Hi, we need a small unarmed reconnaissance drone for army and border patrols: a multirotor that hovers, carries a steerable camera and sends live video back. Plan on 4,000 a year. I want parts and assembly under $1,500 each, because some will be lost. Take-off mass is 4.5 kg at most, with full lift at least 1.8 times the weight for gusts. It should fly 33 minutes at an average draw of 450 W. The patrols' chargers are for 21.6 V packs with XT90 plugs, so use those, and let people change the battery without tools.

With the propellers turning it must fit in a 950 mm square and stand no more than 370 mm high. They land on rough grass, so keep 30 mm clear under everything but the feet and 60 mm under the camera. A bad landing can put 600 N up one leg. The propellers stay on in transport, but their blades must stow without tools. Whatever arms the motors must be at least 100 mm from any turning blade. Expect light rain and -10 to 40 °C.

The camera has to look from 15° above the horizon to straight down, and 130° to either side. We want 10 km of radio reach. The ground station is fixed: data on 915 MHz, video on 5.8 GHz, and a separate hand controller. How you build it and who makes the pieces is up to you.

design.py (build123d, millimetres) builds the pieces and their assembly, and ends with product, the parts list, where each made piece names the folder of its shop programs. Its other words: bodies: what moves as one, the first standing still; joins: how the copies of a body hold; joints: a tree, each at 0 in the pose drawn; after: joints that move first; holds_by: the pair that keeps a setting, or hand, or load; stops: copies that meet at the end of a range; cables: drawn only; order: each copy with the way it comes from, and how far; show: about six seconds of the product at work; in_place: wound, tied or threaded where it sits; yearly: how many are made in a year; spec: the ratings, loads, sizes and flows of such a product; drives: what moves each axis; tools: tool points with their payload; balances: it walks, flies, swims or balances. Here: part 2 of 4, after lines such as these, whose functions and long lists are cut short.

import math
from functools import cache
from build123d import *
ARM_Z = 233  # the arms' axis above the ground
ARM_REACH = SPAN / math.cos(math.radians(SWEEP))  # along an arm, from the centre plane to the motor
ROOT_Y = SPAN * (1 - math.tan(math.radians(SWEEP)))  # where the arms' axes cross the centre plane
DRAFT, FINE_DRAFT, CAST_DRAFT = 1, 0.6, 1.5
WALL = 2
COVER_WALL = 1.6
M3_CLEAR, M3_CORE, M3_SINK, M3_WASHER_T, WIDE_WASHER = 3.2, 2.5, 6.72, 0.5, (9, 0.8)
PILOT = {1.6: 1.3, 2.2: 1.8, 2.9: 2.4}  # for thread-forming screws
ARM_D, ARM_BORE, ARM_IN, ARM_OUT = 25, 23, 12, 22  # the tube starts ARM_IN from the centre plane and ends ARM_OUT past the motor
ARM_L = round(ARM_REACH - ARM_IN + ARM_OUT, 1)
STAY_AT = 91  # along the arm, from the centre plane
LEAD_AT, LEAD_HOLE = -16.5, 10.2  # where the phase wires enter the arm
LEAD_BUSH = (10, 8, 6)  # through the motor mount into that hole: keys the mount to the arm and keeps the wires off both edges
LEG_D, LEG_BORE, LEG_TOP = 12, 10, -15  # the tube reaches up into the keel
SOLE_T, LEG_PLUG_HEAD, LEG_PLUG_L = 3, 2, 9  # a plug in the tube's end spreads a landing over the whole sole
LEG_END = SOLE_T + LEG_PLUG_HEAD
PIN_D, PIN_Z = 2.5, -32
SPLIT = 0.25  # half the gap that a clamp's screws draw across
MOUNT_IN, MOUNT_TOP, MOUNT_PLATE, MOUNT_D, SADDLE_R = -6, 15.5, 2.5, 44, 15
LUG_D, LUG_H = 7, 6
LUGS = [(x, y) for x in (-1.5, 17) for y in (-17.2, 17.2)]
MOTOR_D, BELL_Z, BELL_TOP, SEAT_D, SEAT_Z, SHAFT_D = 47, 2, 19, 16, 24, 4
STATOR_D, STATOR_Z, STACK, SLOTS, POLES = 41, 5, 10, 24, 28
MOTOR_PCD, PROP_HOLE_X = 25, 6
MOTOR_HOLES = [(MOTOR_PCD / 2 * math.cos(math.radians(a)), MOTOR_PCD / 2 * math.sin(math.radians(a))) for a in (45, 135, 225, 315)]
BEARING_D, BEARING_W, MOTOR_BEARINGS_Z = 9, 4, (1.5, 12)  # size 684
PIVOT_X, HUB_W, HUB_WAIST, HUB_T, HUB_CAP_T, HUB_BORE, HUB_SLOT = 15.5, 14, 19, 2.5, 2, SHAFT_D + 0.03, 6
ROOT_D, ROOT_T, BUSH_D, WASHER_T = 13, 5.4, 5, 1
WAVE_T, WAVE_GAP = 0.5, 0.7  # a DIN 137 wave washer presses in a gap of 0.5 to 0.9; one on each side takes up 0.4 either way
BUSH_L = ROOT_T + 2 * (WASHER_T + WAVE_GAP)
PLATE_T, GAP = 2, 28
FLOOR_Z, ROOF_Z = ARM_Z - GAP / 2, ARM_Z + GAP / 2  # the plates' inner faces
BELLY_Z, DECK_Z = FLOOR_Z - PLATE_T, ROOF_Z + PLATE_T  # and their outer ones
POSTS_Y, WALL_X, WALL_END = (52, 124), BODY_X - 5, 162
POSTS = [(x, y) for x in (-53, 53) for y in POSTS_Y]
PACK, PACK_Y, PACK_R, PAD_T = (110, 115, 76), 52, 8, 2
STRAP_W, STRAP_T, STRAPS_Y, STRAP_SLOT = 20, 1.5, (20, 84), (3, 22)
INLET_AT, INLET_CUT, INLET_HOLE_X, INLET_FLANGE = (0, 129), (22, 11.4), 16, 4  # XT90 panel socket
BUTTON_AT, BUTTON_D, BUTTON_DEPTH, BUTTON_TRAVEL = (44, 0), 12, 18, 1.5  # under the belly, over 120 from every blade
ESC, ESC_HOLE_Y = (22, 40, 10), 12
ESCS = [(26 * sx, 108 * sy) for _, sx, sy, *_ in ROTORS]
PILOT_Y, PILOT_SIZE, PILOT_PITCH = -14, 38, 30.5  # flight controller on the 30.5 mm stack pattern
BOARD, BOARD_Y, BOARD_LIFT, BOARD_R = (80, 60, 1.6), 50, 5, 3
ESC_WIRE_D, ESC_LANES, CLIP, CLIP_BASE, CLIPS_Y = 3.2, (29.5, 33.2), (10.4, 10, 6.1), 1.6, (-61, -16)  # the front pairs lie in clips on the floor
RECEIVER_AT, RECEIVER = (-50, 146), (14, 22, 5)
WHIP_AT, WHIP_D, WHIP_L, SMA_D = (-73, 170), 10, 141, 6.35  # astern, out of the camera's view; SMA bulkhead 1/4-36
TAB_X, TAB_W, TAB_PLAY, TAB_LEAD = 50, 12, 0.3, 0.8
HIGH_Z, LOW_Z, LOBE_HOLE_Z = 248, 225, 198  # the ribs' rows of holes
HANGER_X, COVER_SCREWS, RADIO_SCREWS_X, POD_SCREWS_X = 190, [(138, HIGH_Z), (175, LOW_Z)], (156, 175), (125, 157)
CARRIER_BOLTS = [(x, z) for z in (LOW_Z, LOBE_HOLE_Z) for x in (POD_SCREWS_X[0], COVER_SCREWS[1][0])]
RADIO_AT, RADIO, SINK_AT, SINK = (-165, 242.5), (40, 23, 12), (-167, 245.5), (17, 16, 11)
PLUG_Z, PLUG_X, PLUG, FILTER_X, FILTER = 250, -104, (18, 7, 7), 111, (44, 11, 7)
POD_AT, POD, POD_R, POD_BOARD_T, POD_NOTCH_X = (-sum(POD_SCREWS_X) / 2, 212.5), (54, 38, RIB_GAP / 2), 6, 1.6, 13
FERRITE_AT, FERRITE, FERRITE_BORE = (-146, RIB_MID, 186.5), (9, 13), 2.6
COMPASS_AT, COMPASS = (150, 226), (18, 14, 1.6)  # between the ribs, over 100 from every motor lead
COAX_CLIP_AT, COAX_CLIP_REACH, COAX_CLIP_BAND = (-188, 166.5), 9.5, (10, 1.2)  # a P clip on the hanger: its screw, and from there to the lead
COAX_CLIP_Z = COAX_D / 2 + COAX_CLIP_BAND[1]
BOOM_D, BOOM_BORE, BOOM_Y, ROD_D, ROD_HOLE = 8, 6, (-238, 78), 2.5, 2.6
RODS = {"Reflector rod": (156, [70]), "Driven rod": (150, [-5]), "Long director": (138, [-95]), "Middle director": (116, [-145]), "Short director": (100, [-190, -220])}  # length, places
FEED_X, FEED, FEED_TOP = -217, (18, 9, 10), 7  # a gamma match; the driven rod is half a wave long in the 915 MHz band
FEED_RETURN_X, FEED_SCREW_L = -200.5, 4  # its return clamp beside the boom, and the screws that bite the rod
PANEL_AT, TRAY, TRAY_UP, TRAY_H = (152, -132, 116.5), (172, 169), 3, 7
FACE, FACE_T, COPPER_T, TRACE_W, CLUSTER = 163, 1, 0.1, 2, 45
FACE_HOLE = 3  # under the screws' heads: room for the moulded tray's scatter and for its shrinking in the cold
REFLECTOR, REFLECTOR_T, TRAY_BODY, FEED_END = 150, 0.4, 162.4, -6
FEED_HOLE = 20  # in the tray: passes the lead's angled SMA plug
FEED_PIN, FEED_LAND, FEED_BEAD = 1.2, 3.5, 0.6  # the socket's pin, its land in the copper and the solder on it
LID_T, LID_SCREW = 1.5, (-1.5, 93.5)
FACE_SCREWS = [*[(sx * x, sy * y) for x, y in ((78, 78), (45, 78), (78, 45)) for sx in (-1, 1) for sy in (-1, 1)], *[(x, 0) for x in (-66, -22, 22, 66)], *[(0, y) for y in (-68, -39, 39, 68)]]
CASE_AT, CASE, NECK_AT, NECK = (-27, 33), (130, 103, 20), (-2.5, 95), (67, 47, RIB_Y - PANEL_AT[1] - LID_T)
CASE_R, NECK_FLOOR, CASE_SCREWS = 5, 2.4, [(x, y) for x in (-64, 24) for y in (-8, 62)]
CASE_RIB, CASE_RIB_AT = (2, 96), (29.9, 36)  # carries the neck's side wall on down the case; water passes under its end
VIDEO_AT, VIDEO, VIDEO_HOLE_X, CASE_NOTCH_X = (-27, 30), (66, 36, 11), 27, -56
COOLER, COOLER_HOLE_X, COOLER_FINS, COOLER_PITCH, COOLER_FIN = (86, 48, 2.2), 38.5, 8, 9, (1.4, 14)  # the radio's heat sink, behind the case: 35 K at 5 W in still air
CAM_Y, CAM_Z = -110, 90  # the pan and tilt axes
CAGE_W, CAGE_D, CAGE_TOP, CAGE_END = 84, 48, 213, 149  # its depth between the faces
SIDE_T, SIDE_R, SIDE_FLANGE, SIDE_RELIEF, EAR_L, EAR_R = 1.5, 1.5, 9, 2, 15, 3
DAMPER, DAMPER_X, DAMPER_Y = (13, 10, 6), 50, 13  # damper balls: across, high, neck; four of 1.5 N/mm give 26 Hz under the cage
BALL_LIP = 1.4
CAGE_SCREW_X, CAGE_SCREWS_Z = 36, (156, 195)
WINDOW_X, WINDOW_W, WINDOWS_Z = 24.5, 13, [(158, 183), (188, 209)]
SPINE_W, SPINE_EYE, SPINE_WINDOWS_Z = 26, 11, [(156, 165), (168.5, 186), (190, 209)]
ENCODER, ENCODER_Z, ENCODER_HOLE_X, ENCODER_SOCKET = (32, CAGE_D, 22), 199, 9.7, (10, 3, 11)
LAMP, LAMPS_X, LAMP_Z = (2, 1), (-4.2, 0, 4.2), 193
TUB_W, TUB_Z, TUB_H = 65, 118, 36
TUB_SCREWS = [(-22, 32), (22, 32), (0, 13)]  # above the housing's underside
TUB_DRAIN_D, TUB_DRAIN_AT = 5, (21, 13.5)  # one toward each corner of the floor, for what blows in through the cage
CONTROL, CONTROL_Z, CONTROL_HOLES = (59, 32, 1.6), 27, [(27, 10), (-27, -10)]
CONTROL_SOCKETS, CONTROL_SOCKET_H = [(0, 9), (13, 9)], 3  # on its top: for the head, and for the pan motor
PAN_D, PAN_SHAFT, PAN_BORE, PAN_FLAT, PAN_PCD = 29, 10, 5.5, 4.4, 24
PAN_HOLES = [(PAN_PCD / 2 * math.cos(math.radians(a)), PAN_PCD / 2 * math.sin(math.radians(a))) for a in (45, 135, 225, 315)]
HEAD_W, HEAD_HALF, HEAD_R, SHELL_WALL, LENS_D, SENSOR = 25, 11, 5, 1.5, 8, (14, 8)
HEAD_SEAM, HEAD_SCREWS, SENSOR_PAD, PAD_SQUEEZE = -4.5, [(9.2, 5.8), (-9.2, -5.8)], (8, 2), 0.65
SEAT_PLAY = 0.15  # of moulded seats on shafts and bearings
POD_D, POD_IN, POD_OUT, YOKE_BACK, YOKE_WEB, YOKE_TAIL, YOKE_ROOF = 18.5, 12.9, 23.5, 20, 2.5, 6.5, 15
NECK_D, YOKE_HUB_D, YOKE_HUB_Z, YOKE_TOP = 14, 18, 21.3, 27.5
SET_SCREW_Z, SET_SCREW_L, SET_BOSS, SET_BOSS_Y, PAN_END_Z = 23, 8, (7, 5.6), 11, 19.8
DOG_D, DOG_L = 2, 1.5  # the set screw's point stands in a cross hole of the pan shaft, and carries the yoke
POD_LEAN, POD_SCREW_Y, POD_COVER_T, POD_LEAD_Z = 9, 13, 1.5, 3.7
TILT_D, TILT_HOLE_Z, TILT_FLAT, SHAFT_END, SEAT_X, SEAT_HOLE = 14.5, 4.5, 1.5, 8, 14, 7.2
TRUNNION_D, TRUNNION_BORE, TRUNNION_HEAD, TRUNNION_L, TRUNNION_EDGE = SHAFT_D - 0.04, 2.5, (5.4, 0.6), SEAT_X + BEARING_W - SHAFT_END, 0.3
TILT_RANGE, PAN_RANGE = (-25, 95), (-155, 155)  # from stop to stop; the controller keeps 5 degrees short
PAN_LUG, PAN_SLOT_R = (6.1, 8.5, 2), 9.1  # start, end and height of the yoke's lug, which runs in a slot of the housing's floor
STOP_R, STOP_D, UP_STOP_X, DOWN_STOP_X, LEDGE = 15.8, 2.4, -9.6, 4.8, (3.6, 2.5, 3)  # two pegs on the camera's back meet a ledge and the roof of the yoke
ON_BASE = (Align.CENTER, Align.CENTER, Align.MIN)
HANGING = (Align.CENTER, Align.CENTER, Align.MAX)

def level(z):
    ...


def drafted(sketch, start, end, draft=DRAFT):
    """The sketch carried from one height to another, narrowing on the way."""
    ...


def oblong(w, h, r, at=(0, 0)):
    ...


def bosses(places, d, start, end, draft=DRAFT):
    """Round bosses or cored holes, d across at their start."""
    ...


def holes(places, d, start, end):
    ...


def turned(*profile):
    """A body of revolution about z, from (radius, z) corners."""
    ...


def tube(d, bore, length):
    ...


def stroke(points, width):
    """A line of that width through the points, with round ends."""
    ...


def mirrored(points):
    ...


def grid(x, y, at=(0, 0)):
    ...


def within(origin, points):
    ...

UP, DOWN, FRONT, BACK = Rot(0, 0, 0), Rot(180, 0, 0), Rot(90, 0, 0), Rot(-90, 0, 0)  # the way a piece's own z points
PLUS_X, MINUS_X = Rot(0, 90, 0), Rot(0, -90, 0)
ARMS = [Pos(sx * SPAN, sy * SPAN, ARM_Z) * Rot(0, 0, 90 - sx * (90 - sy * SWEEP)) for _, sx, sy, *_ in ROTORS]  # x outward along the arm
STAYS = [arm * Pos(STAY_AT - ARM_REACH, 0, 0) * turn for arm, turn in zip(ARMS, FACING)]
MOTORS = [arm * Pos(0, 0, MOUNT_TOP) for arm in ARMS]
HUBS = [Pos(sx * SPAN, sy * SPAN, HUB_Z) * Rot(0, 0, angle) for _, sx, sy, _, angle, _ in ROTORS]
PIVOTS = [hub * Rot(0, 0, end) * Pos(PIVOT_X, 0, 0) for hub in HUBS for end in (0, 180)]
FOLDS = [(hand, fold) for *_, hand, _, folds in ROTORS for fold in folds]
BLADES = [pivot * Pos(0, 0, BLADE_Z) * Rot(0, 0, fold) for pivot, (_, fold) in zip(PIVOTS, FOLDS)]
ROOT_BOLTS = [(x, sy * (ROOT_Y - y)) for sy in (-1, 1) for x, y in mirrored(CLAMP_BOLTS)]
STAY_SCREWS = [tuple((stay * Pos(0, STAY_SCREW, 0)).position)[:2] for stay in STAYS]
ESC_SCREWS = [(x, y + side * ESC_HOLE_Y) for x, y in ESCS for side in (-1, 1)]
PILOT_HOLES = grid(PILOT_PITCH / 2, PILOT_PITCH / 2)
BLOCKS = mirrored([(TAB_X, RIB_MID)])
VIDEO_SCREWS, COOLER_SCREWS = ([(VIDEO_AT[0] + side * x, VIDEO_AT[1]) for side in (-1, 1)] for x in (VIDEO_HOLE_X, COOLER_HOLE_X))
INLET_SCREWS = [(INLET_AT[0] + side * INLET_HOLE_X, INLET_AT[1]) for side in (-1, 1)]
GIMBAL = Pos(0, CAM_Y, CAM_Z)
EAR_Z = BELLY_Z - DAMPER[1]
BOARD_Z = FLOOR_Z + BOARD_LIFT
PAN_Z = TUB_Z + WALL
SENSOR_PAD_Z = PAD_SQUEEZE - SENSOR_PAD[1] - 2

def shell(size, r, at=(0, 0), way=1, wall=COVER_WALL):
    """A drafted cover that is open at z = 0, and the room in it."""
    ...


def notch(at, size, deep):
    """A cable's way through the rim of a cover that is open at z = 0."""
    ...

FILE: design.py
# ---------------------------------------------------------------- panel antenna
def make_panel_carrier():
    """The video radio's case behind the panel, with the neck that is bolted to the ribs. The lid closes its front, the heat sink its window."""
    case, case_room = shell(CASE, CASE_R, CASE_AT, -1, WALL)
    neck, neck_room = shell(NECK, CASE_R, NECK_AT, -1, WALL)
    bolts, floor = within((PANEL_AT[0], PANEL_AT[2]), CARRIER_BOLTS), WALL - CASE[2]
    with BuildPart() as carrier:
        add([case, neck])
        add([case_room, neck_room], mode=Mode.SUBTRACT)
        add(drafted(oblong(NECK[0] - 4, NECK[1] - 4, CASE_R - 2, NECK_AT), 1 - NECK[2], NECK_FLOOR - NECK[2], 0))
        add(bosses(CASE_SCREWS, 6.4, floor - 0.5, 0))
        add(drafted(oblong(*CASE_RIB, 0.4, CASE_RIB_AT), floor - 0.5, 0, FINE_DRAFT))
        for x, y in CASE_SCREWS[2:]:  # webs tie the two bosses beside the rib to it
            add(drafted(oblong(CASE_RIB_AT[0] - x, WALL, 0.4, ((CASE_RIB_AT[0] + x) / 2, y)), floor - 0.5, floor / 3, FINE_DRAFT))
        add(bosses([LID_SCREW], 14, 1 - NECK[2], 0, 4 * DRAFT))
        add(bosses([*CASE_SCREWS, LID_SCREW], PILOT[2.9] + 0.05, 0, -10, FINE_DRAFT), mode=Mode.SUBTRACT)
        add(bosses(CASE_SCREWS, 3.4, -CASE[2], -11.5), mode=Mode.SUBTRACT)
        add(bosses([LID_SCREW], 11, -NECK[2], -11.5, 4 * DRAFT), mode=Mode.SUBTRACT)
        add(holes(bolts, M3_CLEAR + 0.2, -NECK[2], NECK_FLOOR - NECK[2]), mode=Mode.SUBTRACT)
        add(bosses(COOLER_SCREWS, 6.4, floor - 0.5, 9.6 - CASE[2]))
        add(bosses(COOLER_SCREWS, PILOT[2.9] + 0.05, -CASE[2], 8 - CASE[2], FINE_DRAFT), mode=Mode.SUBTRACT)
        add(drafted(oblong(VIDEO[0] + 2, VIDEO[1] + 2, 2.5, VIDEO_AT), floor, -CASE[2]), mode=Mode.SUBTRACT)
        add(notch((CASE_NOTCH_X, CASE_AT[1] + CASE[1] / 2), (6, 8), -4), mode=Mode.SUBTRACT)
        add(notch((CASE_AT[0], CASE_AT[1] - CASE[1] / 2), (4, 8), -1.5), mode=Mode.SUBTRACT)  # drain
    return carrier.part


def make_carrier_lid():
    """Closes case and neck; its window lies under the tray."""
    with BuildPart() as lid:
        with BuildSketch() as outline:
            add([oblong(*CASE[:2], CASE_R, CASE_AT), oblong(*NECK[:2], CASE_R, NECK_AT)])
            fillet([outline.vertices().sort_by_distance((NECK_AT[0] + side * NECK[0] / 2, CASE_AT[1] + CASE[1] / 2, 0))[0] for side in (-1, 1)], 1.8)
            add([oblong(74, 88, 5, (-20, 32)), oblong(108, 54, 5, (-23, 27))], mode=Mode.SUBTRACT)
            with Locations(*CASE_SCREWS, LID_SCREW):
                Circle(M3_CLEAR / 2, mode=Mode.SUBTRACT)
        extrude(amount=LID_T)
    return lid.part


def cooler_section():
    with BuildSketch() as section:
        Rectangle(COOLER[0], COOLER[2], align=(Align.CENTER, Align.MIN))
        with GridLocations(COOLER_PITCH, 1, COOLER_FINS, 1):
            Rectangle(COOLER_FIN[0], COOLER[2] + COOLER_FIN[1], align=(Align.CENTER, Align.MIN))
        fillet(section.vertices(), 0.5)
    return section.sketch


def make_heat_sink():
    """The video radio is screwed to its flat side; the fins run upright, along z."""
    with BuildPart() as sink:
        extrude(cooler_section(), amount=COOLER[1] / 2, both=True)
        with Locations(*[Pos(side * x, 0, 0) * BACK for x in (VIDEO_HOLE_X, COOLER_HOLE_X) for side in (-1, 1)]):
            Cylinder(M3_CLEAR / 2, COOLER[2], align=ON_BASE, mode=Mode.SUBTRACT)
    return sink.part


def make_panel_tray():
    """The antenna's face lies on its flange and closes it all round."""
    with BuildPart() as tray:
        add(drafted(oblong(*TRAY, 2.5, (0, TRAY_UP)), TRAY_H, TRAY_H - COVER_WALL))
        add(drafted(oblong(TRAY_BODY, TRAY_BODY, 2.5), TRAY_H, 0))
        add(drafted(oblong(TRAY_BODY - 2 * WALL, TRAY_BODY - 2 * WALL, 1), TRAY_H, COVER_WALL), mode=Mode.SUBTRACT)
        add(bosses(FACE_SCREWS, 4.8, COVER_WALL, TRAY_H))
        add(bosses(FACE_SCREWS, PILOT[2.2] + 0.05, TRAY_H, 0.9, FINE_DRAFT), mode=Mode.SUBTRACT)
        add(holes(CASE_SCREWS, M3_CLEAR, 0, COVER_WALL), mode=Mode.SUBTRACT)
        add(holes([(0, 0)], FEED_HOLE, 0, COVER_WALL), mode=Mode.SUBTRACT)
    return tray.part


def make_reflector():
    with BuildPart() as sheet:
        with BuildSketch():
            RectangleRounded(REFLECTOR, REFLECTOR, 3)
            with Locations(*[p for p in FACE_SCREWS if max(map(abs, p)) < REFLECTOR / 2], *CASE_SCREWS):
                Circle(3.5, mode=Mode.SUBTRACT)
            Circle(2.05, mode=Mode.SUBTRACT)
        extrude(amount=REFLECTOR_T)
    return sheet.part


def make_antenna_feed():
    """The panel antenna's SMA socket: its body is soldered to the reflector, its pin passes through the etched feed and ends in a bead of solder."""
    pin, copper = FEED_PIN / 2, TRAY_H + FACE_T + COPPER_T
    return turned((0, FEED_END), (SMA_D / 2, FEED_END), (SMA_D / 2, COVER_WALL), (2, COVER_WALL), (2, TRAY_H), (pin, TRAY_H),
                  (pin, copper), (FEED_LAND / 2, copper), (pin, copper + FEED_BEAD), (0, copper + FEED_BEAD))


def make_panel_face():
    with BuildPart() as face:
        with BuildSketch():
            RectangleRounded(FACE, FACE, 1)
            with Locations(*FACE_SCREWS):
                Circle(FACE_HOLE / 2, mode=Mode.SUBTRACT)
            with Locations(*grid(CLUSTER, CLUSTER)):
                Circle(2.25, mode=Mode.SUBTRACT)
            Circle(FEED_PIN / 2, mode=Mode.SUBTRACT)  # the feed
        extrude(amount=FACE_T)
    return face.part


def make_radiator():
    """The etched copper on the antenna's face: four groups of four arrows on a branching feed."""
    with BuildSketch() as arrow:
        add(stroke([(0.5, 3.5), (4, 11), (24, 24)], TRACE_W))
        add(stroke([(11, 25), (24, 24), (19.5, 12)], TRACE_W))
    with BuildPart() as radiator:
        with BuildSketch():
            for x, y in grid(CLUSTER, CLUSTER):
                with Locations((x, y)):
                    Circle(4.8)
                    with PolarLocations(0, 4):
                        add(arrow.sketch)
            for y in (-CLUSTER, CLUSTER):
                add(stroke([(2 - CLUSTER, y + 3), (10 - CLUSTER, y + 3), (16 - CLUSTER, y), (CLUSTER - 16, y), (CLUSTER - 10, y - 3), (CLUSTER - 2, y - 3)], TRACE_W))
            add(stroke([(-7, -CLUSTER), (-6, -37), (0, -28), (0, 28), (6, 37), (7, CLUSTER)], TRACE_W))
            Circle(FEED_LAND / 2)
            Circle(FEED_PIN / 2 + 0.05, mode=Mode.SUBTRACT)
            with Locations(*grid(CLUSTER, CLUSTER)):
                Circle(2.5, mode=Mode.SUBTRACT)
        extrude(amount=COPPER_T)
    return radiator.part


# ---------------------------------------------------------------- cage and gimbal
def spine_openings():
    """What the cage's faces and its spine share: three windows, and the holes of the encoder's screws."""
    with BuildSketch() as openings:
        for low, high in SPINE_WINDOWS_Z:
            add(oblong(WINDOW_W, high - low, 4, (0, (low + high) / 2)))
        with Locations(*mirrored([(ENCODER_HOLE_X, ENCODER_Z)])):
            Circle(M3_CLEAR / 2)
    return openings.sketch


def make_cage_spine():
    """The strip bonded down the middle of the cage's front; the housing's lowest screw sits in its eye."""
    low = TUB_Z + 2
    with BuildPart() as spine:
        with BuildSketch():
            add(oblong(SPINE_W, CAGE_TOP - low, 2, (0, (low + CAGE_TOP) / 2)))
            add(spine_openings(), mode=Mode.SUBTRACT)
            with Locations((0, TUB_Z + TUB_SCREWS[2][1])):
                Circle(SPINE_EYE / 2, mode=Mode.SUBTRACT)
        extrude(amount=PLATE_T)
    return spine.part


def make_cage_face():
    """Drawn upright, y as the height above the ground."""
    half = [(SPINE_W / 2, TUB_Z + 2), (SPINE_W / 2, CAGE_END - 4), (TUB_W / 2, CAGE_END - 4), (CAGE_W / 2, CAGE_END), (CAGE_W / 2, CAGE_TOP)]
    with BuildPart() as face:
        with BuildSketch() as outline:
            Polygon(*half, *[(-x, z) for x, z in half[::-1]], align=None)
            fillet(outline.vertices(), 2)
            for low, high in WINDOWS_Z:
                for x in (-WINDOW_X, WINDOW_X):
                    add(oblong(WINDOW_W, high - low, 2, (x, (low + high) / 2)), mode=Mode.SUBTRACT)
            add(spine_openings(), mode=Mode.SUBTRACT)
            with Locations(*mirrored([(CAGE_SCREW_X, z) for z in CAGE_SCREWS_Z]), *[(x, TUB_Z + z) for x, z in TUB_SCREWS]):
                Circle(M3_CLEAR / 2, mode=Mode.SUBTRACT)
        extrude(amount=PLATE_T)
    return face.part


def side_windows():
    """In the cage's side: x along the aircraft, y from its lower edge."""
    with BuildSketch() as windows:
        for low, high in ((8, 25), (30, 47)):
            for x in (-8.5, 8.5):
                add(oblong(12, high - low, 2, (x, (low + high) / 2)))
    return windows.sketch


def make_cage_side():
    """Its web lies on z = 0; two flanges fold up for the cage's faces, and an ear folds down for the damper balls."""
    t, out, high = SIDE_T, SIDE_R + SIDE_T, EAR_Z - CAGE_END
    with BuildPart() as side:
        with BuildSketch(Plane.XZ) as channel:
            Rectangle(CAGE_D, SIDE_FLANGE, align=(Align.CENTER, Align.MIN))
            fillet(channel.vertices().group_by(Axis.Y)[0], out)
            add(oblong(CAGE_D - 2 * t, 2 * SIDE_FLANGE, SIDE_R, (0, t + SIDE_FLANGE)), mode=Mode.SUBTRACT)
        extrude(amount=-(high - out - SIDE_RELIEF))
        with BuildSketch(Plane.YZ) as angle:
            Polygon((high - out - SIDE_RELIEF, 0), (high - t, 0), (high - t, -EAR_L), (high, -EAR_L), (high, t), (high - out - SIDE_RELIEF, t), align=None)
            fillet(angle.vertices().sort_by_distance((high, t, 0))[0], out)
            fillet(angle.vertices().sort_by_distance((high - t, 0, 0))[0], SIDE_R)
        extrude(amount=CAGE_D / 2 - out, both=True)
        fillet(side.edges().filter_by(Axis.Y).group_by(Axis.Z)[0], EAR_R)
        extrude(side_windows(), amount=t, mode=Mode.SUBTRACT)
        with Locations(*[Pos(x, high, CAGE_W / 2 - DAMPER_X) * FRONT for x in (-DAMPER_Y, DAMPER_Y)]):
            Cylinder(DAMPER[2] / 2, 4 * t, mode=Mode.SUBTRACT)
        with Locations(*[Pos(0, z - CAGE_END, CAGE_W / 2 - CAGE_SCREW_X) * PLUS_X for z in CAGE_SCREWS_Z]):
            Cylinder(M3_CLEAR / 2, CAGE_D, mode=Mode.SUBTRACT)
    return side.part


def housing_pad():
    """Where a cage face lies on the gimbal housing: x across, y up."""
    half = [(SPINE_W / 2, 2), (SPINE_W / 2, CAGE_END - 4 - TUB_Z), (TUB_W / 2 - 4, CAGE_END - 4 - TUB_Z), (TUB_W / 2 - 4, TUB_H)]
    with BuildSketch() as pad:
        Polygon(*half, *[(-x, z) for x, z in half[::-1]], align=None)
    return pad.sketch


def pan_stop(inner, outer, side):
    """A wedge toward +y or -y. The yoke's and the housing's together fill what the pan range leaves of a turn."""
    slope = math.tan(math.radians(180 - PAN_RANGE[1]) / 2)
    with BuildSketch() as stop:
        Polygon(*[(side * flank * slope * r, side * r) for flank, r in ((1, inner), (1, outer), (-1, outer), (-1, inner))], align=None)
    return stop.sketch


def make_gimbal_housing():
    """Holds the pan motor and the gimbal's controller."""
    deep = CAGE_D - 0.6
    with BuildPart() as tub:
        add(drafted(oblong(TUB_W, deep, 3), TUB_H, 0, FINE_DRAFT))
        fillet(tub.faces().sort_by(Axis.Z)[0].edges(), 1.2)
        with BuildSketch(Plane.XZ):
            add(housing_pad())
        extrude(amount=CAGE_D / 2, both=True)
        add(drafted(oblong(TUB_W - 2 * WALL, deep - 2 * WALL, 1.4), TUB_H, WALL, FINE_DRAFT), mode=Mode.SUBTRACT)
        for x, z in TUB_SCREWS:  # ribs that take the screws
            for side in (-1, 1):
                add(drafted(oblong(6.8, 5, 1, (x, side * (deep / 2 - 3.4))), WALL, min(z + 4, TUB_H), FINE_DRAFT))
        for x, y in CONTROL_HOLES:
            add(drafted(oblong(6.8, 4.8, 1.5, (x + math.copysign(1, x), y)), WALL, CONTROL_Z, FINE_DRAFT))
        add(holes(CONTROL_HOLES, PILOT[2.2], CONTROL_Z, CONTROL_Z - 6), mode=Mode.SUBTRACT)
        with BuildSketch():  # the shaft's hole and the lug's slot, which a tongue ends
            Circle(PAN_SLOT_R)
            add(pan_stop(PAN_SHAFT / 2 + 0.5, PAN_SLOT_R + 1, -1), mode=Mode.SUBTRACT)
        extrude(amount=WALL, mode=Mode.SUBTRACT)
        add(holes(PAN_HOLES, 2.2, 0, WALL), mode=Mode.SUBTRACT)
        add(holes(grid(*TUB_DRAIN_AT), TUB_DRAIN_D, 0, WALL), mode=Mode.SUBTRACT)
        with Locations(*[Pos(x, 0, z) * FRONT for x, z in TUB_SCREWS]):
            Cylinder(PILOT[2.9] / 2, CAGE_D, mode=Mode.SUBTRACT)
    return tub.part


def pod_outline(inset=0):
    """One of the yoke's two housings, seen along the tilt axis: x toward the rear, y up."""
    r, lean = POD_D / 2 - inset, math.radians(POD_LEAN)
    tail = r / math.cos(lean) - (YOKE_BACK - inset) * math.tan(lean)
    with BuildSketch() as outline:
        with BuildLine():
            top, low = (r * math.sin(lean), r * math.cos(lean)), (r * math.sin(lean), -r * math.cos(lean))
            ThreePointArc(top, (-r, 0), low)
            Polyline(low, (YOKE_BACK - inset, -tail), (YOKE_BACK - inset, tail), top)
        make_face()
    return outline.sketch


def yoke_web():
    """The plate behind the camera: x across, y up."""
    half = [(POD_IN + 1, -YOKE_TAIL + 0.5), (POD_IN + 1, YOKE_TAIL - 0.5), (HEAD_W / 2 - 0.5, YOKE_TAIL + 0.5), (HEAD_W / 2 - 0.5, 11.5), (6.2, YOKE_ROOF), (6.2, YOKE_ROOF + 1)]
    with BuildSketch() as web:
        Polygon(*half, *[(-x, z) for x, z in half[::-1]], align=None)
    return web.sketch


def head_room():
    """What the camera swings in, between the yoke's housings."""
    with BuildPart() as room:
        with BuildSketch(Plane.XZ.offset(YOKE_WEB - YOKE_BACK)):
            Rectangle(2 * POD_IN, 2 * YOKE_ROOF)
        extrude(amount=2 * YOKE_BACK, taper=-FINE_DRAFT)
    return room.part


def lead_tunnel():
    """From the yoke's back to the pan shaft's bore."""
    with BuildPart() as tunnel:
        with BuildSketch(Plane.XZ.offset(-YOKE_BACK)):
            with Locations((0, YOKE_ROOF + 1.2)):
                Rectangle(6.4, 4.6)
        extrude(amount=YOKE_BACK, taper=DRAFT)
    return tunnel.part


def make_yoke(drilled=True):
    """The pan axis is z, the tilt axis x."""
    with BuildPart() as yoke:
        with BuildSketch(Plane.YZ):
            add(pod_outline())
        extrude(amount=POD_OUT, both=True)
        with BuildSketch(Plane.XZ):  # the bridge from the neck to the web
            with Locations((0, YOKE_ROOF + 2.2)):
                Rectangle(NECK_D - 0.6, 6.4)
        extrude(amount=-YOKE_BACK, taper=DRAFT)
        with BuildSketch(Plane.XZ.offset(-YOKE_BACK)):
            add(yoke_web())
        extrude(amount=YOKE_WEB)
        add(turned((0, YOKE_ROOF - 1), (NECK_D / 2, YOKE_ROOF - 1), (NECK_D / 2, YOKE_HUB_Z - 0.7), (YOKE_HUB_D / 2, YOKE_HUB_Z), (YOKE_HUB_D / 2, YOKE_TOP), (0, YOKE_TOP)))
        with BuildSketch(Plane.XZ):  # gives the set screw two diameters of thread
            with Locations((0, SET_SCREW_Z + SET_BOSS[1] / 2)):
                Rectangle(SET_BOSS[0], SET_BOSS[1] + 1, align=(Align.CENTER, Align.MAX))
        extrude(amount=-SET_BOSS_Y, taper=DRAFT)
        add(drafted(pan_stop(*PAN_LUG[:2], 1), YOKE_TOP, YOKE_TOP + PAN_LUG[2], 0))
        add(head_room(), mode=Mode.SUBTRACT)
        with Locations((UP_STOP_X, YOKE_BACK - YOKE_WEB, 0)):  # ends the tilt upward
            Box(*LEDGE, align=(Align.CENTER, Align.MAX, Align.MAX))
        for side in (-1, 1):
            across = Plane.YZ.offset(side * POD_OUT)
            with BuildSketch(across):
                add(pod_outline(POD_COVER_T))
            extrude(amount=-side * (POD_OUT - POD_IN - 1.8), taper=FINE_DRAFT, mode=Mode.SUBTRACT)
            with Locations(Pos(side * POD_OUT, POD_SCREW_Y, 0) * (MINUS_X if side > 0 else PLUS_X)):
                add(bosses([(0, 0)], 4.2, POD_OUT - POD_IN - 1, 0))
                Cylinder(PILOT[1.6] / 2, 6, align=ON_BASE, mode=Mode.SUBTRACT)
            with Locations((side * POD_OUT, YOKE_BACK - 1, POD_LEAD_Z)):  # the lead's notch
                Box(4.8, 3, 2, mode=Mode.SUBTRACT)
        with Locations(MINUS_X):
            add(bosses([(0, 0)], BEARING_D + 3, SEAT_X, SEAT_X + BEARING_W))
            add(holes([(0, 0)], BEARING_D + SEAT_PLAY, SEAT_X, SEAT_X + BEARING_W), mode=Mode.SUBTRACT)
            Cylinder(SEAT_HOLE / 2, 2 * SEAT_X + 4, mode=Mode.SUBTRACT)
        add(holes([(0, 0)], PAN_BORE + 0.4, YOKE_ROOF - 1, YOKE_TOP), mode=Mode.SUBTRACT)
        extrude(Pos(0, 0, PAN_END_Z) * flatted(PAN_SHAFT + SEAT_PLAY, PAN_FLAT + SEAT_PLAY / 2), amount=YOKE_TOP, mode=Mode.SUBTRACT)
        add(lead_tunnel(), mode=Mode.SUBTRACT)
        with Locations(Pos(0, 0, SET_SCREW_Z) * BACK):  # cored blind in the mould, then drilled through and tapped
            add(holes([(0, 0)], 3, 0, SET_BOSS_Y) if drilled else bosses([(0, 0)], M3_CORE - 0.2, SET_BOSS_Y, PAN_SHAFT / 2 + 0.6, FINE_DRAFT), mode=Mode.SUBTRACT)
    return yoke.part


def flatted(d, flat):
    """A shaft's section with a flat toward +y."""
    with BuildSketch() as section:
        Circle(d / 2)
        with Locations((0, flat)):
            Rectangle(d, d, align=(Align.CENTER, Align.MIN), mode=Mode.SUBTRACT)
    return section.sketch


def make_yoke_cover():
    """Closes a housing of the yoke; on one side it carries the tilt motor."""
    lip = POD_D / 2 - POD_COVER_T - 0.15
    with BuildPart() as cover:
        extrude(pod_outline(), amount=POD_COVER_T, dir=(0, 0, 1))
        chamfer(cover.faces().sort_by(Axis.Z)[-1].edges(), 0.5)
        with BuildSketch():  # the pilot, open where the lead passes
            Circle(lip)
            Circle(lip - 1, mode=Mode.SUBTRACT)
            with Locations((2, 0)):
                Rectangle(POD_D, POD_D, align=(Align.MIN, Align.CENTER), mode=Mode.SUBTRACT)
        extrude(amount=-0.8)
        add(holes([(POD_SCREW_Y, 0), (0, TILT_HOLE_Z), (0, -TILT_HOLE_Z)], 1.8, 0, POD_COVER_T), mode=Mode.SUBTRACT)
    return cover.part


def head_skin(way, inset):
    """One of the camera's two shells, from their seam; the lens looks along z, and the tilt axis is x."""
    with BuildPart() as body:
        add(drafted(oblong(HEAD_W - 2 * inset, HEAD_W - 2 * inset, 2.5 - inset), HEAD_SEAM, way * (HEAD_HALF - inset), FINE_DRAFT))
        with BuildSketch(Plane.YZ):
            RectangleRounded(HEAD_W + 0.1 - 2 * inset, 2 * (HEAD_HALF - inset), HEAD_R - inset)
        extrude(amount=HEAD_W, both=True, mode=Mode.INTERSECT)
    return body.part


def make_camera_front():
    inside = HEAD_HALF - 1
    with BuildPart() as front:
        add(head_skin(1, 0))
        add(head_skin(1, SHELL_WALL), mode=Mode.SUBTRACT)
        for side in (-1, 1):  # seats for the shafts, and ribs that flank the sensor
            add(drafted(oblong(3.6, 8.2, 0.5, (side * (SHAFT_END + 2), 0)), inside, HEAD_SEAM, FINE_DRAFT))
            for y in (-2.8, 2.8):
                add(drafted(oblong(2.6, 1.4, 0.3, (side * (SENSOR[0] / 2 + 1.3), y)), inside, -2, FINE_DRAFT))
        add(bosses(HEAD_SCREWS, 4.4, inside, HEAD_SEAM, FINE_DRAFT))
        add(bosses([(0, 0)], LENS_D + 3.4, inside, SENSOR[1] - 2))  # the sensor bears on it
        add(bosses([(0, 0)], LENS_D + 3, HEAD_HALF, HEAD_HALF + 1.2, 15))
        add(holes([(0, 0)], LENS_D + 0.2, 0, HEAD_HALF + 2), mode=Mode.SUBTRACT)
        add(holes(HEAD_SCREWS, PILOT[1.6], HEAD_SEAM, HEAD_SEAM + 7.5), mode=Mode.SUBTRACT)
        with BuildSketch(Plane.YZ.offset(SHAFT_END + 0.1)):
            add(flatted(SHAFT_D + SEAT_PLAY, TILT_FLAT + SEAT_PLAY / 2))
        extrude(amount=HEAD_W, mode=Mode.SUBTRACT)
        with Locations(MINUS_X * Pos(0, 0, SHAFT_END + 0.1)):
            Cylinder((SHAFT_D + SEAT_PLAY) / 2, HEAD_W, align=ON_BASE, mode=Mode.SUBTRACT)
        for side in (-1, 1):  # lead-ins
            with Locations((PLUS_X if side > 0 else MINUS_X) * Pos(0, 0, HEAD_W / 2)):
                add(turned((0, 0), (SHAFT_D / 2 + 0.4, 0), (0, -SHAFT_D / 2 - 0.4)), mode=Mode.SUBTRACT)
    return front.part


def stop_pegs():
    """x and angle of the pegs on the camera's back, so that one meets the yoke's ledge and the other its drafted roof."""
    roof = YOKE_ROOF + (YOKE_BACK - YOKE_WEB) * math.tan(math.radians(FINE_DRAFT))
    on_ledge, at_roof = (math.degrees(math.asin(high / STOP_R)) for high in (STOP_D / 2, roof - STOP_D / 2))
    return [(UP_STOP_X, on_ledge - TILT_RANGE[0]), (DOWN_STOP_X, at_roof - FINE_DRAFT - TILT_RANGE[1])]


def make_camera_back():
    inside = 1 - HEAD_HALF
    with BuildPart() as back:
        add(head_skin(-1, 0))
        for x, angle in stop_pegs():
            y, z = STOP_R * math.sin(math.radians(angle)), -STOP_R * math.cos(math.radians(angle))
            with BuildSketch(Plane((x, y, 0), (1, 0, 0), (0, -1, 0))):
                with BuildLine():
                    Polyline((0, z - STOP_D / 2), (0, inside + 1), (STOP_D / 2 + 0.3, inside + 1), (STOP_D / 2, z))
                    RadiusArc((STOP_D / 2, z), (0, z - STOP_D / 2), STOP_D / 2)
                make_face()
            revolve(axis=Axis((x, y, 0), (0, 0, 1)))
        add(head_skin(-1, SHELL_WALL), mode=Mode.SUBTRACT)
        add(bosses(HEAD_SCREWS, 4.4, inside, HEAD_SEAM))
        add(bosses([(0, 0)], SENSOR_PAD[0], inside, SENSOR_PAD_Z))  # its foam pad presses the sensor forward
        add(bosses([(0, 0)], 5, SENSOR_PAD_Z, SHELL_WALL - HEAD_HALF), mode=Mode.SUBTRACT)
        add(holes(HEAD_SCREWS, 1.8, HEAD_SEAM, -HEAD_HALF), mode=Mode.SUBTRACT)
    return back.part


def make_trunnion():
    """The camera's hollow pivot; z from under its head."""
    r, (head, thick), long = TRUNNION_D / 2, TRUNNION_HEAD, TRUNNION_L
    with BuildPart() as pin:
        add(turned((TRUNNION_BORE / 2, -long), (r - TRUNNION_EDGE, -long), (r, TRUNNION_EDGE - long), (r, 0), (head / 2, 0), (head / 2, thick), (TRUNNION_BORE / 2, thick)))
    return pin.part


# ---------------------------------------------------------------- bought units
def make_motor_base():
    with BuildPart() as base:
        add(turned((BEARING_D / 2, 0), (MOUNT_D / 2 + 0.5, 0), (MOUNT_D / 2 + 0.5, 1.5), (15.5, 1.5), (15, 4), (6, 4), (6, 16), (BEARING_D / 2, 16),
                   (BEARING_D / 2, MOTOR_BEARINGS_Z[1]), (3.6, MOTOR_BEARINGS_Z[1]), (3.6, MOTOR_BEARINGS_Z[0] + BEARING_W), (BEARING_D / 2, MOTOR_BEARINGS_Z[0] + BEARING_W)))
        add(holes(MOTOR_HOLES, 3, 0, 4), mode=Mode.SUBTRACT)
        with BuildSketch():  # air windows; the leads leave by one
            with PolarLocations(-LEAD_AT, 4):
                SlotOverall(11, 4.5, rotation=90)
        extrude(amount=4, mode=Mode.SUBTRACT)
    return base.part


def make_motor_stator():
    with BuildPart() as stator:
        with BuildSketch(level(STATOR_Z)):
            Circle(13)
            with PolarLocations(STATOR_D / 2 - 4.1, SLOTS):
                Rectangle(8, 1.8)
            Circle(6, mode=Mode.SUBTRACT)
        extrude(amount=STACK)
        with Locations((0, 0, STATOR_Z + STACK / 2)):
            with PolarLocations(16.3, SLOTS):
                Box(6, 3.2, STACK + 1.8)  # the coils
    return stator.part


def make_motor_bell():
    r = MOTOR_D / 2
    with BuildPart() as bell:
        add(turned((0, 0.2), (2, 0.2), (2, 0.8), (1.6, 0.8), (1.6, 1.4), (2, 1.4), (2, 16.05), (2.8, 16.05), (2.8, BELL_TOP - 2), (r - 1.2, BELL_TOP - 2), (r - 1.2, BELL_Z), (r, BELL_Z),
                   (r, BELL_TOP - 2.6), (r - 0.3, BELL_TOP - 2.4), (r, BELL_TOP - 2.2), (r, BELL_TOP - 0.5), (r - 0.5, BELL_TOP), (SEAT_D / 2, BELL_TOP), (SEAT_D / 2, SEAT_Z), (2, SEAT_Z),
                   (2, SEAT_Z + HUB_T - 0.4), (1.6, SEAT_Z + HUB_T), (0, SEAT_Z + HUB_T)))
        with BuildSketch(level(BELL_TOP)):  # air windows between six spokes
            with PolarLocations(15, 6, 30):
                RectangleRounded(9, 9, 2.5)
        extrude(amount=-2, mode=Mode.SUBTRACT)
        add(holes([(-PROP_HOLE_X, 0), (PROP_HOLE_X, 0)], 3, SEAT_Z, SEAT_Z - 6), mode=Mode.SUBTRACT)
    return bell.part


def make_motor_magnets():
    with BuildPart() as magnets:
        with BuildSketch(level(STATOR_Z)):
            Circle(MOTOR_D / 2 - 1.2)
            Circle(STATOR_D / 2 + 0.3, mode=Mode.SUBTRACT)
            with PolarLocations(STATOR_D / 2 + 0.5, POLES):
                Rectangle(2, 0.8, mode=Mode.SUBTRACT)
        extrude(amount=STACK)
    return magnets.part


def make_motor_clip():
    with BuildPart() as clip:
        add(tube(6.4, 3.2, 0.6))
        with Locations((3, 0, 0)):
            Box(4, 1.6, 2, mode=Mode.SUBTRACT)
    return clip.part


def make_motor_bearing():
    return tube(BEARING_D, SHAFT_D + 0.04, BEARING_W)


def make_pan_stator():
    with BuildPart() as stator:
        add(turned((PAN_SHAFT / 2 + 0.03, 0), (PAN_D / 2, 0), (PAN_D / 2, 4), (11, 4), (11, 11.5), (7, 11.5), (7, 12), (PAN_SHAFT / 2 + 0.03, 12)))
        add(holes(PAN_HOLES, 2, 0, 3.8), mode=Mode.SUBTRACT)
    return stator.part

def make_pan_rotor():
    end, r, bore = CAM_Z + PAN_END_Z - PAN_Z, PAN_SHAFT / 2, PAN_BORE / 2
    with BuildPart() as rotor:
        add(turned((bore, end), (r - 0.3, end), (r, end + 0.3), (r, 12.05), (11.4, 12.05), (11.4, 4.5), (PAN_D / 2 - 0.5, 4.5), (PAN_D / 2 - 0.5, 14), (bore, 14)))
        with Locations((0, PAN_FLAT, -1)):
            Box(PAN_SHAFT, 2, 12, align=(Align.CENTER, Align.MIN, Align.MAX), mode=Mode.SUBTRACT)
        with Locations(Pos(0, 0, CAM_Z + SET_SCREW_Z - PAN_Z) * BACK):
            Cylinder(DOG_D / 2 + 0.05, r, align=ON_BASE, mode=Mode.SUBTRACT)
    return rotor.part


def make_tilt_stator():
    with BuildPart() as stator:
        add(turned((0, 0), (6.5, 0), (6.5, 3), (5, 3), (5, 7), (SHAFT_D / 2 + 0.03, 7), (SHAFT_D / 2 + 0.03, 1), (0, 1)))
        add(holes([(-TILT_HOLE_Z, 0), (TILT_HOLE_Z, 0)], 1.6, 0, 3), mode=Mode.SUBTRACT)
    return stator.part


def make_tilt_rotor():
    r, end = SHAFT_D / 2, POD_OUT - SHAFT_END
    with BuildPart() as rotor:
        add(turned((0, 1.05), (r, 1.05), (r, 7.05), (5.3, 7.05), (5.3, 3.3), (TILT_D / 2, 3.3), (TILT_D / 2, 8.3), (r, 8.3), (r, end - 0.3), (r - 0.3, end), (0, end)))
        with Locations((0, TILT_FLAT, 9.5)):
            Box(SHAFT_D, 2, 8, align=(Align.CENTER, Align.MIN, Align.MIN), mode=Mode.SUBTRACT)
    return rotor.part


def make_camera_module():
    with BuildPart() as module:
        with Locations((0, 0, -2)):
            Box(SENSOR[0] - 0.2, SENSOR[0], SENSOR[1], align=ON_BASE)
        add(turned((0, 0), (LENS_D / 2, 0), (LENS_D / 2, HEAD_HALF + 2), (LENS_D / 2 - 1, HEAD_HALF + 2), (LENS_D / 2 - 1.4, HEAD_HALF + 1.2), (0, HEAD_HALF + 1.7)))
        with Locations((5, -5, -2)):  # the inertial sensor that the gimbal steadies the head by
            Box(2.5, 2.5, 0.8, align=HANGING)
    return module.part


def make_sensor_pad():
    with BuildPart() as pad:
        Cylinder(SENSOR_PAD[0] / 2, SENSOR_PAD[1], align=ON_BASE)
    return pad.part


def cased(size, r, tapped=(), fins=0):
    """An electronic unit in its case, standing on z = 0, with M3 holes from below."""
    w, h, high = size
    with BuildPart() as unit:
        extrude(oblong(w, h, r), amount=high)
        chamfer(unit.faces().sort_by(Axis.Z)[-1].edges(), 0.5)
        if tapped:
            add(holes(tapped, 3, 0, 5.5), mode=Mode.SUBTRACT)
        if fins:
            with Locations((0, 0, high)):
                with GridLocations(w / (fins + 1), 1, fins, 1):
                    Box(w / (fins + 1) / 2, h * 0.7, 4, mode=Mode.SUBTRACT)
    return unit.part


def populated(size, screws, d, parts):
    """A bought board with its chips and sockets: (x, y, width, length, height) each."""
    with BuildPart() as board:
        extrude(oblong(*size[:2], 2.5), amount=size[2])
        for x, y, w, h, high in parts:
            with Locations((x, y, size[2] if high > 0 else 0)):
                Box(w, h, abs(high), align=ON_BASE if high > 0 else HANGING)
        if screws:
            add(holes(screws, d, 0, size[2]), mode=Mode.SUBTRACT)
    return board.part


def make_speed_controller():
    return cased(ESC, 2, [(0, -ESC_HOLE_Y), (0, ESC_HOLE_Y)], 4)


def make_flight_controller():
    parts = [(0, 0, 10, 10, 1.4), (-9, 3, 4, 4, 1), (0, -16.5, 23, 5, 4.4), (0, 16.5, 23, 5, 4.4), (16.5, 0, 5, 12, 4.4), (-15.5, 0, 7, 9, 3.2)]
    return populated((PILOT_SIZE, PILOT_SIZE, 1.6), PILOT_HOLES, M3_CLEAR, parts)


def make_satellite_receiver():
    return populated((32, 32, 3.5), [], 0, [(0, -2, 25, 25, 4), (10, 14, 7, 4, 2.4)])


def make_compass():
    return populated(COMPASS, [], 0, [(2, -1, 3, 3, 1), (-7, 3.5, 4, 6, 2.8)])


def make_gimbal_controller():
    sockets = [(x, y, 9, 5, CONTROL_SOCKET_H) for x, y in CONTROL_SOCKETS] + [(side * 26.5, 0, 5, 9, CONTROL_SOCKET_H) for side in (-1, 1)]
    return populated(CONTROL, CONTROL_HOLES, 2.4, [*sockets, (-11, 5, 7, 7, 1.2), (11, -5, 5, 5, 1.2)])


def make_modem():
    return populated((POD[0] - 5, POD[1] - 5, POD_BOARD_T), within(POD_AT, [(-x, LOW_Z) for x in POD_SCREWS_X]), M3_CLEAR, [(-4, -2, 24, 18, 3.5), (POD_NOTCH_X, -13.5, 7, 5, 3)])


def make_control_receiver():
    return cased(RECEIVER, 1)


def make_data_radio():
    return cased(RADIO, 1.5, within(RADIO_AT, [(-x, HIGH_Z) for x in RADIO_SCREWS_X]))


def make_radio_socket():
    return turned((0, 0), (SMA_D / 2, 0), (SMA_D / 2, SINK[2] - 0.5), (SMA_D / 2 - 0.5, SINK[2]), (0, SINK[2]))


def make_radio_sink():
    return cased(SINK, 1.5)


def make_radio_plug():
    return cased(PLUG, 0.6)


def make_supply_filter():
    return cased(FILTER, 3)


def make_video_radio():
    return cased(VIDEO, 2, [(-VIDEO_HOLE_X, 0), (VIDEO_HOLE_X, 0)])


def make_video_encoder():
    with BuildPart() as unit:
        Box(*ENCODER)
        fillet(unit.edges().filter_by(Axis.Y), 1.5)
        with Locations(*[Pos(x, side * CAGE_D / 2, 0) * FRONT for x in (-ENCODER_HOLE_X, ENCODER_HOLE_X) for side in (-1, 1)]):
            Cylinder(1.5, 11, mode=Mode.SUBTRACT)
        with Locations((0, CAGE_D / 2, 0)):  # its socket stands out through the cage's rear window
            Box(*ENCODER_SOCKET, align=(Align.CENTER, Align.MIN, Align.CENTER))
    return unit.part


def make_encoder_lamp():
    return turned((0, 0), (LAMP[0] / 2, 0), (LAMP[0] / 2 - 0.2, LAMP[1]), (0, LAMP[1]))


def make_feed_block():
    """One screw puts the lead's core on the driven rod; the other returns its braid near the rod's middle."""
    reach = FEED_RETURN_X - FEED_X
    with BuildPart() as block:
        with Locations((0, 0, FEED_TOP)):
            Box(*FEED, align=HANGING)
        with Locations((reach, 0, FEED_TOP)):
            Box(6, FEED[1] - 2, FEED[2], align=HANGING)
        fillet(block.edges(), 1)
        with Locations((reach / 2, 0, FEED_TOP - 1.2)):
            Box(reach, 4, 2.5, align=HANGING)
        with Locations(PLUS_X):
            Cylinder(ROD_D / 2 + 0.03, 4 * reach, mode=Mode.SUBTRACT)
        add(holes([(0, 0), (reach, 0)], 3, FEED_TOP, ROD_D / 2 - 0.5), mode=Mode.SUBTRACT)
    return block.part


def make_ferrite():
    with BuildPart() as core:
        add(tube(FERRITE[0], FERRITE_BORE, FERRITE[1]))
        chamfer(core.edges().filter_by(GeomType.CIRCLE).group_by(SortBy.RADIUS)[-1], 1.2)
    return core.part


def make_whip():
    r, s = WHIP_D / 2, SMA_D / 2
    return turned((0, -WHIP_L), (r - 2, -WHIP_L), (r, 3 - WHIP_L), (r, -7), (r - 0.5, -6.5), (r + 0.3, -6), (r + 0.3, 0), (s, 0), (s, 9), (0, 9))


def make_panel_nut(flats, bore, start, end):
    with BuildPart() as nut:
        with BuildSketch(level(start)):
            RegularPolygon(flats / 2, 6, major_radius=False)
            Circle(bore / 2, mode=Mode.SUBTRACT)
        extrude(amount=end - start)
    return nut.part


def make_battery():
    with BuildPart() as pack:
        with BuildSketch(Plane.XZ):
            RectangleRounded(PACK[0], PACK[2], PACK_R)
        extrude(amount=PACK[1] / 2, both=True)
        chamfer(pack.faces().filter_by(Axis.Y).edges(), 3)
    return pack.part


def make_strap():
    """Round the battery and under the top plate, about its own middle."""
    high = PLATE_T + PAD_T + PACK[2]
    with BuildPart() as strap:
        with BuildSketch(Plane.XZ) as band:
            Rectangle(PACK[0] + 2 * STRAP_T, high + 2 * STRAP_T)
            fillet(band.vertices().group_by(Axis.Y)[-1], PACK_R + STRAP_T)
            fillet(band.vertices().group_by(Axis.Y)[0], STRAP_T)
            with BuildSketch(mode=Mode.SUBTRACT) as inside:
                Rectangle(PACK[0], high)
                fillet(inside.vertices().group_by(Axis.Y)[-1], PACK_R)
        extrude(amount=STRAP_W / 2, both=True)
        with Locations((-PACK[0] / 2 - STRAP_T, 0, 0)):  # the hook-and-loop end, pressed down
            Box(STRAP_T, STRAP_W, 50, align=(Align.MAX, Align.CENTER, Align.CENTER))
    return strap.part


def make_battery_socket():
    """Its flange lies under the top plate, so that the plate goes on and comes off over the soldered harness."""
    with BuildPart() as socket:
        add(drafted(oblong(INLET_CUT[0] - 0.4, INLET_CUT[1] - 0.4, 2), 0, 12, 0))
        with BuildSketch():
            SlotCenterToCenter(2 * INLET_HOLE_X, 14)
        extrude(amount=-INLET_FLANGE)
        add(drafted(oblong(18.6, 8, 1.5), 2, 12, 0), mode=Mode.SUBTRACT)
        add(holes(within(INLET_AT, INLET_SCREWS), 3, 0, -INLET_FLANGE), mode=Mode.SUBTRACT)
    return socket.part


def make_battery_plug():
    with BuildPart() as plug:
        add(drafted(oblong(18.64, 8.04, 1.5), 2, 12, 0))
        add(drafted(oblong(21, 11, 2), 12, 26, 0))
    return plug.part


def make_enable_switch():
    r, well = BUTTON_D / 2, -1.1 - BUTTON_TRAVEL
    with BuildPart() as switch:
        add(turned((0, -BUTTON_DEPTH), (r - 1, -BUTTON_DEPTH), (r - 1, -12), (r, -12), (r, 0), (r + 1, 0), (r + 1, 0.7), (r + 0.2, 1.5), (4.6, 1.5), (4.6, well), (0, well)))
        with Locations((-2.5, 0, -BUTTON_DEPTH), (2.5, 0, -BUTTON_DEPTH)):
            Box(0.5, 2.2, 5, align=HANGING)
    return switch.part


def make_enable_button():
    return turned((0, -1), (4.5, -1), (4.5, 1.55), (4.25, 1.8), (0, 1.8))


def make_damper_ball(size, below, above):
    """Hollow, with a groove at each end for the sheet below and the sheet above."""
    d, high, neck = size
    r, n, lip, bore = d / 2, neck / 2, neck / 2 + BALL_LIP, neck / 2 - 1.2
    with BuildPart() as ball:
        with BuildSketch(Plane.XZ):
            with BuildLine():
                Polyline((bore, 1), (bore, -below - BALL_LIP), (lip - 0.8, -below - BALL_LIP), (lip, -below), (n, -below), (n, 0), (lip, 0))
                ThreePointArc((lip, 0), (r, high / 2), (lip, high))
                Polyline((lip, high), (n, high), (n, high + above), (lip, high + above), (lip - 0.8, high + above + BALL_LIP), (bore, high + above + BALL_LIP), (bore, high - 1), (lip - 0.6, high - 1))
                ThreePointArc((lip - 0.6, high - 1), (r - 1, high / 2), (lip - 0.6, 1))
                Line((lip - 0.6, 1), (bore, 1))
            make_face()
        revolve(axis=Axis.Z)
    return ball.part


def make_leg_plug():
    r, s, top = LEG_D / 2, LEG_BORE / 2 + 0.04, LEG_PLUG_HEAD + LEG_PLUG_L
    return turned((0, 0), (r - 0.6, 0), (r, 0.6), (r, LEG_PLUG_HEAD), (s, LEG_PLUG_HEAD), (s, top - 1), (s - 0.5, top), (s - 1.6, top), (s - 1.6, LEG_PLUG_HEAD + 1), (0, LEG_PLUG_HEAD + 1))


def make_cable_clip():
    """Holds a pair of speed controller wires along y."""
    w, long, high = CLIP
    with BuildPart() as clip:
        with BuildSketch(Plane.XZ) as section:
            Rectangle(w, high, align=(Align.CENTER, Align.MIN))
            fillet(section.vertices().group_by(Axis.Y)[-1], 2.5)
            with Locations((0, CLIP_BASE + ESC_WIRE_D / 2)):
                SlotCenterToCenter(ESC_LANES[1] - ESC_LANES[0], ESC_WIRE_D + 0.1, mode=Mode.SUBTRACT)
                Rectangle(2.4, high, align=(Align.CENTER, Align.MIN), mode=Mode.SUBTRACT)
        extrude(amount=long / 2, both=True)
    return clip.part


def make_coax_clip():
    """A P clip, screwed shut; the lead runs along y, and the screw is the z axis."""
    wide, t = COAX_CLIP_BAND
    with BuildPart() as clip:
        with BuildSketch(Plane.XZ):
            with Locations((-COAX_CLIP_REACH, 0)):
                Rectangle(COAX_CLIP_REACH + wide / 2, 2 * t, align=(Align.MIN, Align.MIN))
            with Locations((-COAX_CLIP_REACH, COAX_CLIP_Z)):
                Circle(COAX_CLIP_Z)
                Circle(COAX_CLIP_Z - t, mode=Mode.SUBTRACT)
        extrude(amount=wide / 2, both=True)
        fillet(clip.edges().filter_by(Axis.Z).group_by(Axis.X)[-1], 0.4 * wide)
        add(holes([(0, 0)], M3_CLEAR, 0, 2 * t), mode=Mode.SUBTRACT)
    return clip.part


def make_grommet(d, inside, lip):
    r, bore = d / 2, inside / 2
    with BuildPart() as grommet:
        add(turned((bore, lip), (r + lip, lip), (r + lip, 0), (r, 0), (r, -PLATE_T), (r + lip, -PLATE_T), (r + lip, -PLATE_T - lip), (bore, -PLATE_T - lip)))
        fillet(grommet.edges().filter_by(GeomType.CIRCLE).group_by(SortBy.RADIUS)[-1], 0.4 * lip)
    return grommet.part


# ---------------------------------------------------------------- standard parts
@cache
def make_screw(name):
    """By its standard's name, such as ISO4762 M3x12."""
    kind, size = name.split()
    d, long = map(float, size.lstrip("M").split("x"))
    r, tip = d / 2, 0.8 * d if kind == "TAPPING" else 0.12 * d
    head = {"ISO4762": [(r, 0), (2.75, 0), (2.75, 2.7), (2.5, 3)],
            "ISO7380": [(r, 0), (2.85, 0), (2.85, 0.25), (2.55, 0.75), (1.95, 1.3), (1.2, 1.65)],
            "ISO10642": [(r, -1.86), (3.36, 0)],
            "ISO7045": [(r, 0), (d, 0), (d, 0.36 * d), (0.6 * d, 0.8 * d)],
            "TAPPING": [(r, 0), (0.95 * d, 0), (0.95 * d, 0.48 * d), (0.63 * d, 0.83 * d)],
            "ISO4026": [(r, 0)]}[kind]
    top = head[-1][1]
    with BuildPart() as screw:
        add(turned((0, -long), (0.1 * d if kind == "TAPPING" else r - tip, -long), (r, tip - long), *head, (0, top)))
        with BuildSketch(level(top)):
            if kind in ("ISO7045", "TAPPING"):
                Rectangle(d, 0.25 * d)
                Rectangle(0.25 * d, d)
            else:
                RegularPolygon({"ISO4762": 1.25, "ISO4026": 0.75}.get(kind, 1), 6, major_radius=False)
        extrude(amount=-0.35 * d, mode=Mode.SUBTRACT)
    return screw.part


def make_lock_nut():
    with BuildPart() as nut:
        with BuildSketch():
            RegularPolygon(2.75, 6, major_radius=False)
        extrude(amount=2.4)
        add(turned((0, 2.4), (2.6, 2.4), (2.2, 4), (0, 4)))
        Cylinder(1.5, 10, mode=Mode.SUBTRACT)
    return nut.part


def make_dog_screw():
    """ISO 4028: a set screw with a round point, from its top."""
    shoulder = DOG_L - SET_SCREW_L
    with BuildPart() as screw:
        add(turned((0, 0), (1.5, 0), (1.5, shoulder), (DOG_D / 2, shoulder), (DOG_D / 2, 0.2 - SET_SCREW_L), (DOG_D / 2 - 0.2, -SET_SCREW_L), (0, -SET_SCREW_L)))
        with BuildSketch():
            RegularPolygon(0.75, 6, major_radius=False)
        extrude(amount=-2, mode=Mode.SUBTRACT)
    return screw.part


def make_spring_pin():
    with BuildPart() as pin:
        add(turned((0.75, 0), (1, 0), (PIN_D / 2, -0.5), (PIN_D / 2, -15.5), (1, -16), (0.75, -16)))
        with Locations((0, -PIN_D / 2, -8)):
            Box(0.3, PIN_D, 16, mode=Mode.SUBTRACT)
    return pin.part


# ---------------------------------------------------------------- every copy's place
def on(points, z, way=UP):
    return [Pos(x, y, z) * way for x, y in points]


def upright(points, y, way=FRONT):
    return [Pos(x, y, z) * way for x, z in points]


def each(places, *offsets):
    return [place * offset for place in places for offset in offsets]


CAGE_FRONT, CAGE_REAR = CAM_Y - CAGE_D / 2 - PLATE_T, CAM_Y + CAGE_D / 2 + PLATE_T
CAGE_BOLTS, ENCODER_SCREWS = mirrored([(CAGE_SCREW_X, z) for z in CAGE_SCREWS_Z]), mirrored([(ENCODER_HOLE_X, ENCODER_Z)])
HOUSING_SCREWS = [(x, TUB_Z + z) for x, z in TUB_SCREWS]
CROSS_BOLTS = [(-HANGER_X, HIGH_Z), (-HANGER_X, LOW_Z), *[(-x, LOW_Z) for x in POD_SCREWS_X], *mirrored([(TAB_X, ARM_Z)])]
FEED_Y = RODS["Driven rod"][1][0]
POD_COVERS = [Location(Plane((side * POD_OUT, CAM_Y, CAM_Z), (0, 1, 0), (side, 0, 0))) for side in (1, -1)]
TILT_MOTOR = GIMBAL * Pos(POD_OUT, 0, 0) * MINUS_X * Rot(0, 0, 180)
AT = {
    "Bottom plate": [Pos(0, 0, BELLY_Z)],
    "Top plate": [Pos(0, 0, ROOF_Z)],
    "Root clamp": [Pos(0, sy * ROOT_Y, ARM_Z) * Rot(0, 0, 90 + 90 * sy) * Rot(0, flip, 0) for flip in (180, 0) for sy in (-1, 1)],
    "Root washer": on(ROOT_BOLTS, DECK_Z) + on(ROOT_BOLTS, BELLY_Z, DOWN),
    "Root bolt": on(ROOT_BOLTS, DECK_Z + M3_WASHER_T),
    "Root nut": on(ROOT_BOLTS, BELLY_Z - M3_WASHER_T, DOWN),
    **{name: [Location(Plane((x - PLATE_T / 2, 0, 0), (0, 1, 0), (1, 0, 0))) for x in (-WALL_X, WALL_X)] for name in ("Front wall", "Rear wall")},
    "Frame post": on(POSTS, FLOOR_Z),
    "Post screw": on(POSTS + BLOCKS, BELLY_Z, DOWN) + on(POSTS + BLOCKS, DECK_Z),
    "Arm stay": STAYS,
    "Stay screw": on(STAY_SCREWS, BELLY_Z, DOWN) + on(STAY_SCREWS, DECK_Z),
    "Cross screw": each(STAYS, Pos(0, -ARM_D / 2, 0) * FRONT),
    "Arm": each(ARMS, Pos(ARM_IN - ARM_REACH, 0, 0)),
    "Arm sleeve": each(ARMS, Pos(ARM_IN - ARM_REACH, 0, 0)),
    "Arm spacer": each(ARMS, Pos(STAY_AT - ARM_REACH, ARM_D / 2, 0) * FRONT),
    "End cap": each(ARMS, Pos(ARM_IN - ARM_REACH + ARM_L, 0, 0) * PLUS_X),
    "Motor mount": ARMS,
    "Lead bush": each(ARMS, Pos(LEAD_AT, 0, MOUNT_TOP - LEAD_BUSH[2])),
    "Mount screw": each(ARMS, *on(LUGS, -SPLIT - LUG_H, DOWN)),
    "Leg socket": ARMS,
    "Leg": each(ARMS, Pos(0, 0, LEG_END - ARM_Z)),
    "Leg pin": each(ARMS, Pos(0, -8, PIN_Z) * FRONT),
    "Leg plug": each(ARMS, Pos(0, 0, SOLE_T - ARM_Z)),
    "Foot": each(ARMS, Pos(0, 0, -ARM_Z)),
    "Motor base": MOTORS,
    "Motor stator": MOTORS,
    "Motor bearing": each(MOTORS, *[Pos(0, 0, z) for z in MOTOR_BEARINGS_Z]),
    "Motor bell": each(HUBS, Pos(0, 0, -SEAT_Z)),
    "Motor magnets": each(HUBS, Pos(0, 0, -SEAT_Z)),
    "Motor clip": each(HUBS, Pos(0, 0, 0.8 - SEAT_Z)),
    "Motor screw": each(ARMS, *on(MOTOR_HOLES, MOUNT_TOP - MOUNT_PLATE, DOWN)),
    "Hub plate": HUBS,
    "Hub screw": each(HUBS, *on([(-PROP_HOLE_X, 0), (PROP_HOLE_X, 0)], HUB_T)),
    "Blade bush": each(PIVOTS, Pos(0, 0, HUB_T)),
    "Wave washer": each(PIVOTS, Pos(0, 0, HUB_T + WAVE_GAP - WAVE_T), Pos(0, 0, HUB_T + BUSH_L - WAVE_GAP)),
    "Blade washer": each(PIVOTS, Pos(0, 0, HUB_T + WAVE_GAP), Pos(0, 0, HUB_T + BUSH_L - WAVE_GAP - WASHER_T)),
    "Anticlockwise blade": [place for place, (hand, _) in zip(BLADES, FOLDS) if hand > 0],
    "Clockwise blade": [place for place, (hand, _) in zip(BLADES, FOLDS) if hand < 0],
    "Hub cap": each(HUBS, Pos(0, 0, HUB_T + BUSH_L)),
    "Blade screw": each(PIVOTS, DOWN),
    "Blade nut": each(PIVOTS, Pos(0, 0, HUB_T + BUSH_L + HUB_CAP_T)),
    "Speed controller": on(ESCS, FLOOR_Z),
    "Controller screw": on(ESC_SCREWS, BELLY_Z, DOWN),
    "Cable clip": on(mirrored([(sum(ESC_LANES) / 2, y) for y in CLIPS_Y]), FLOOR_Z),
    "Power board": [Pos(0, BOARD_Y, BOARD_Z)],
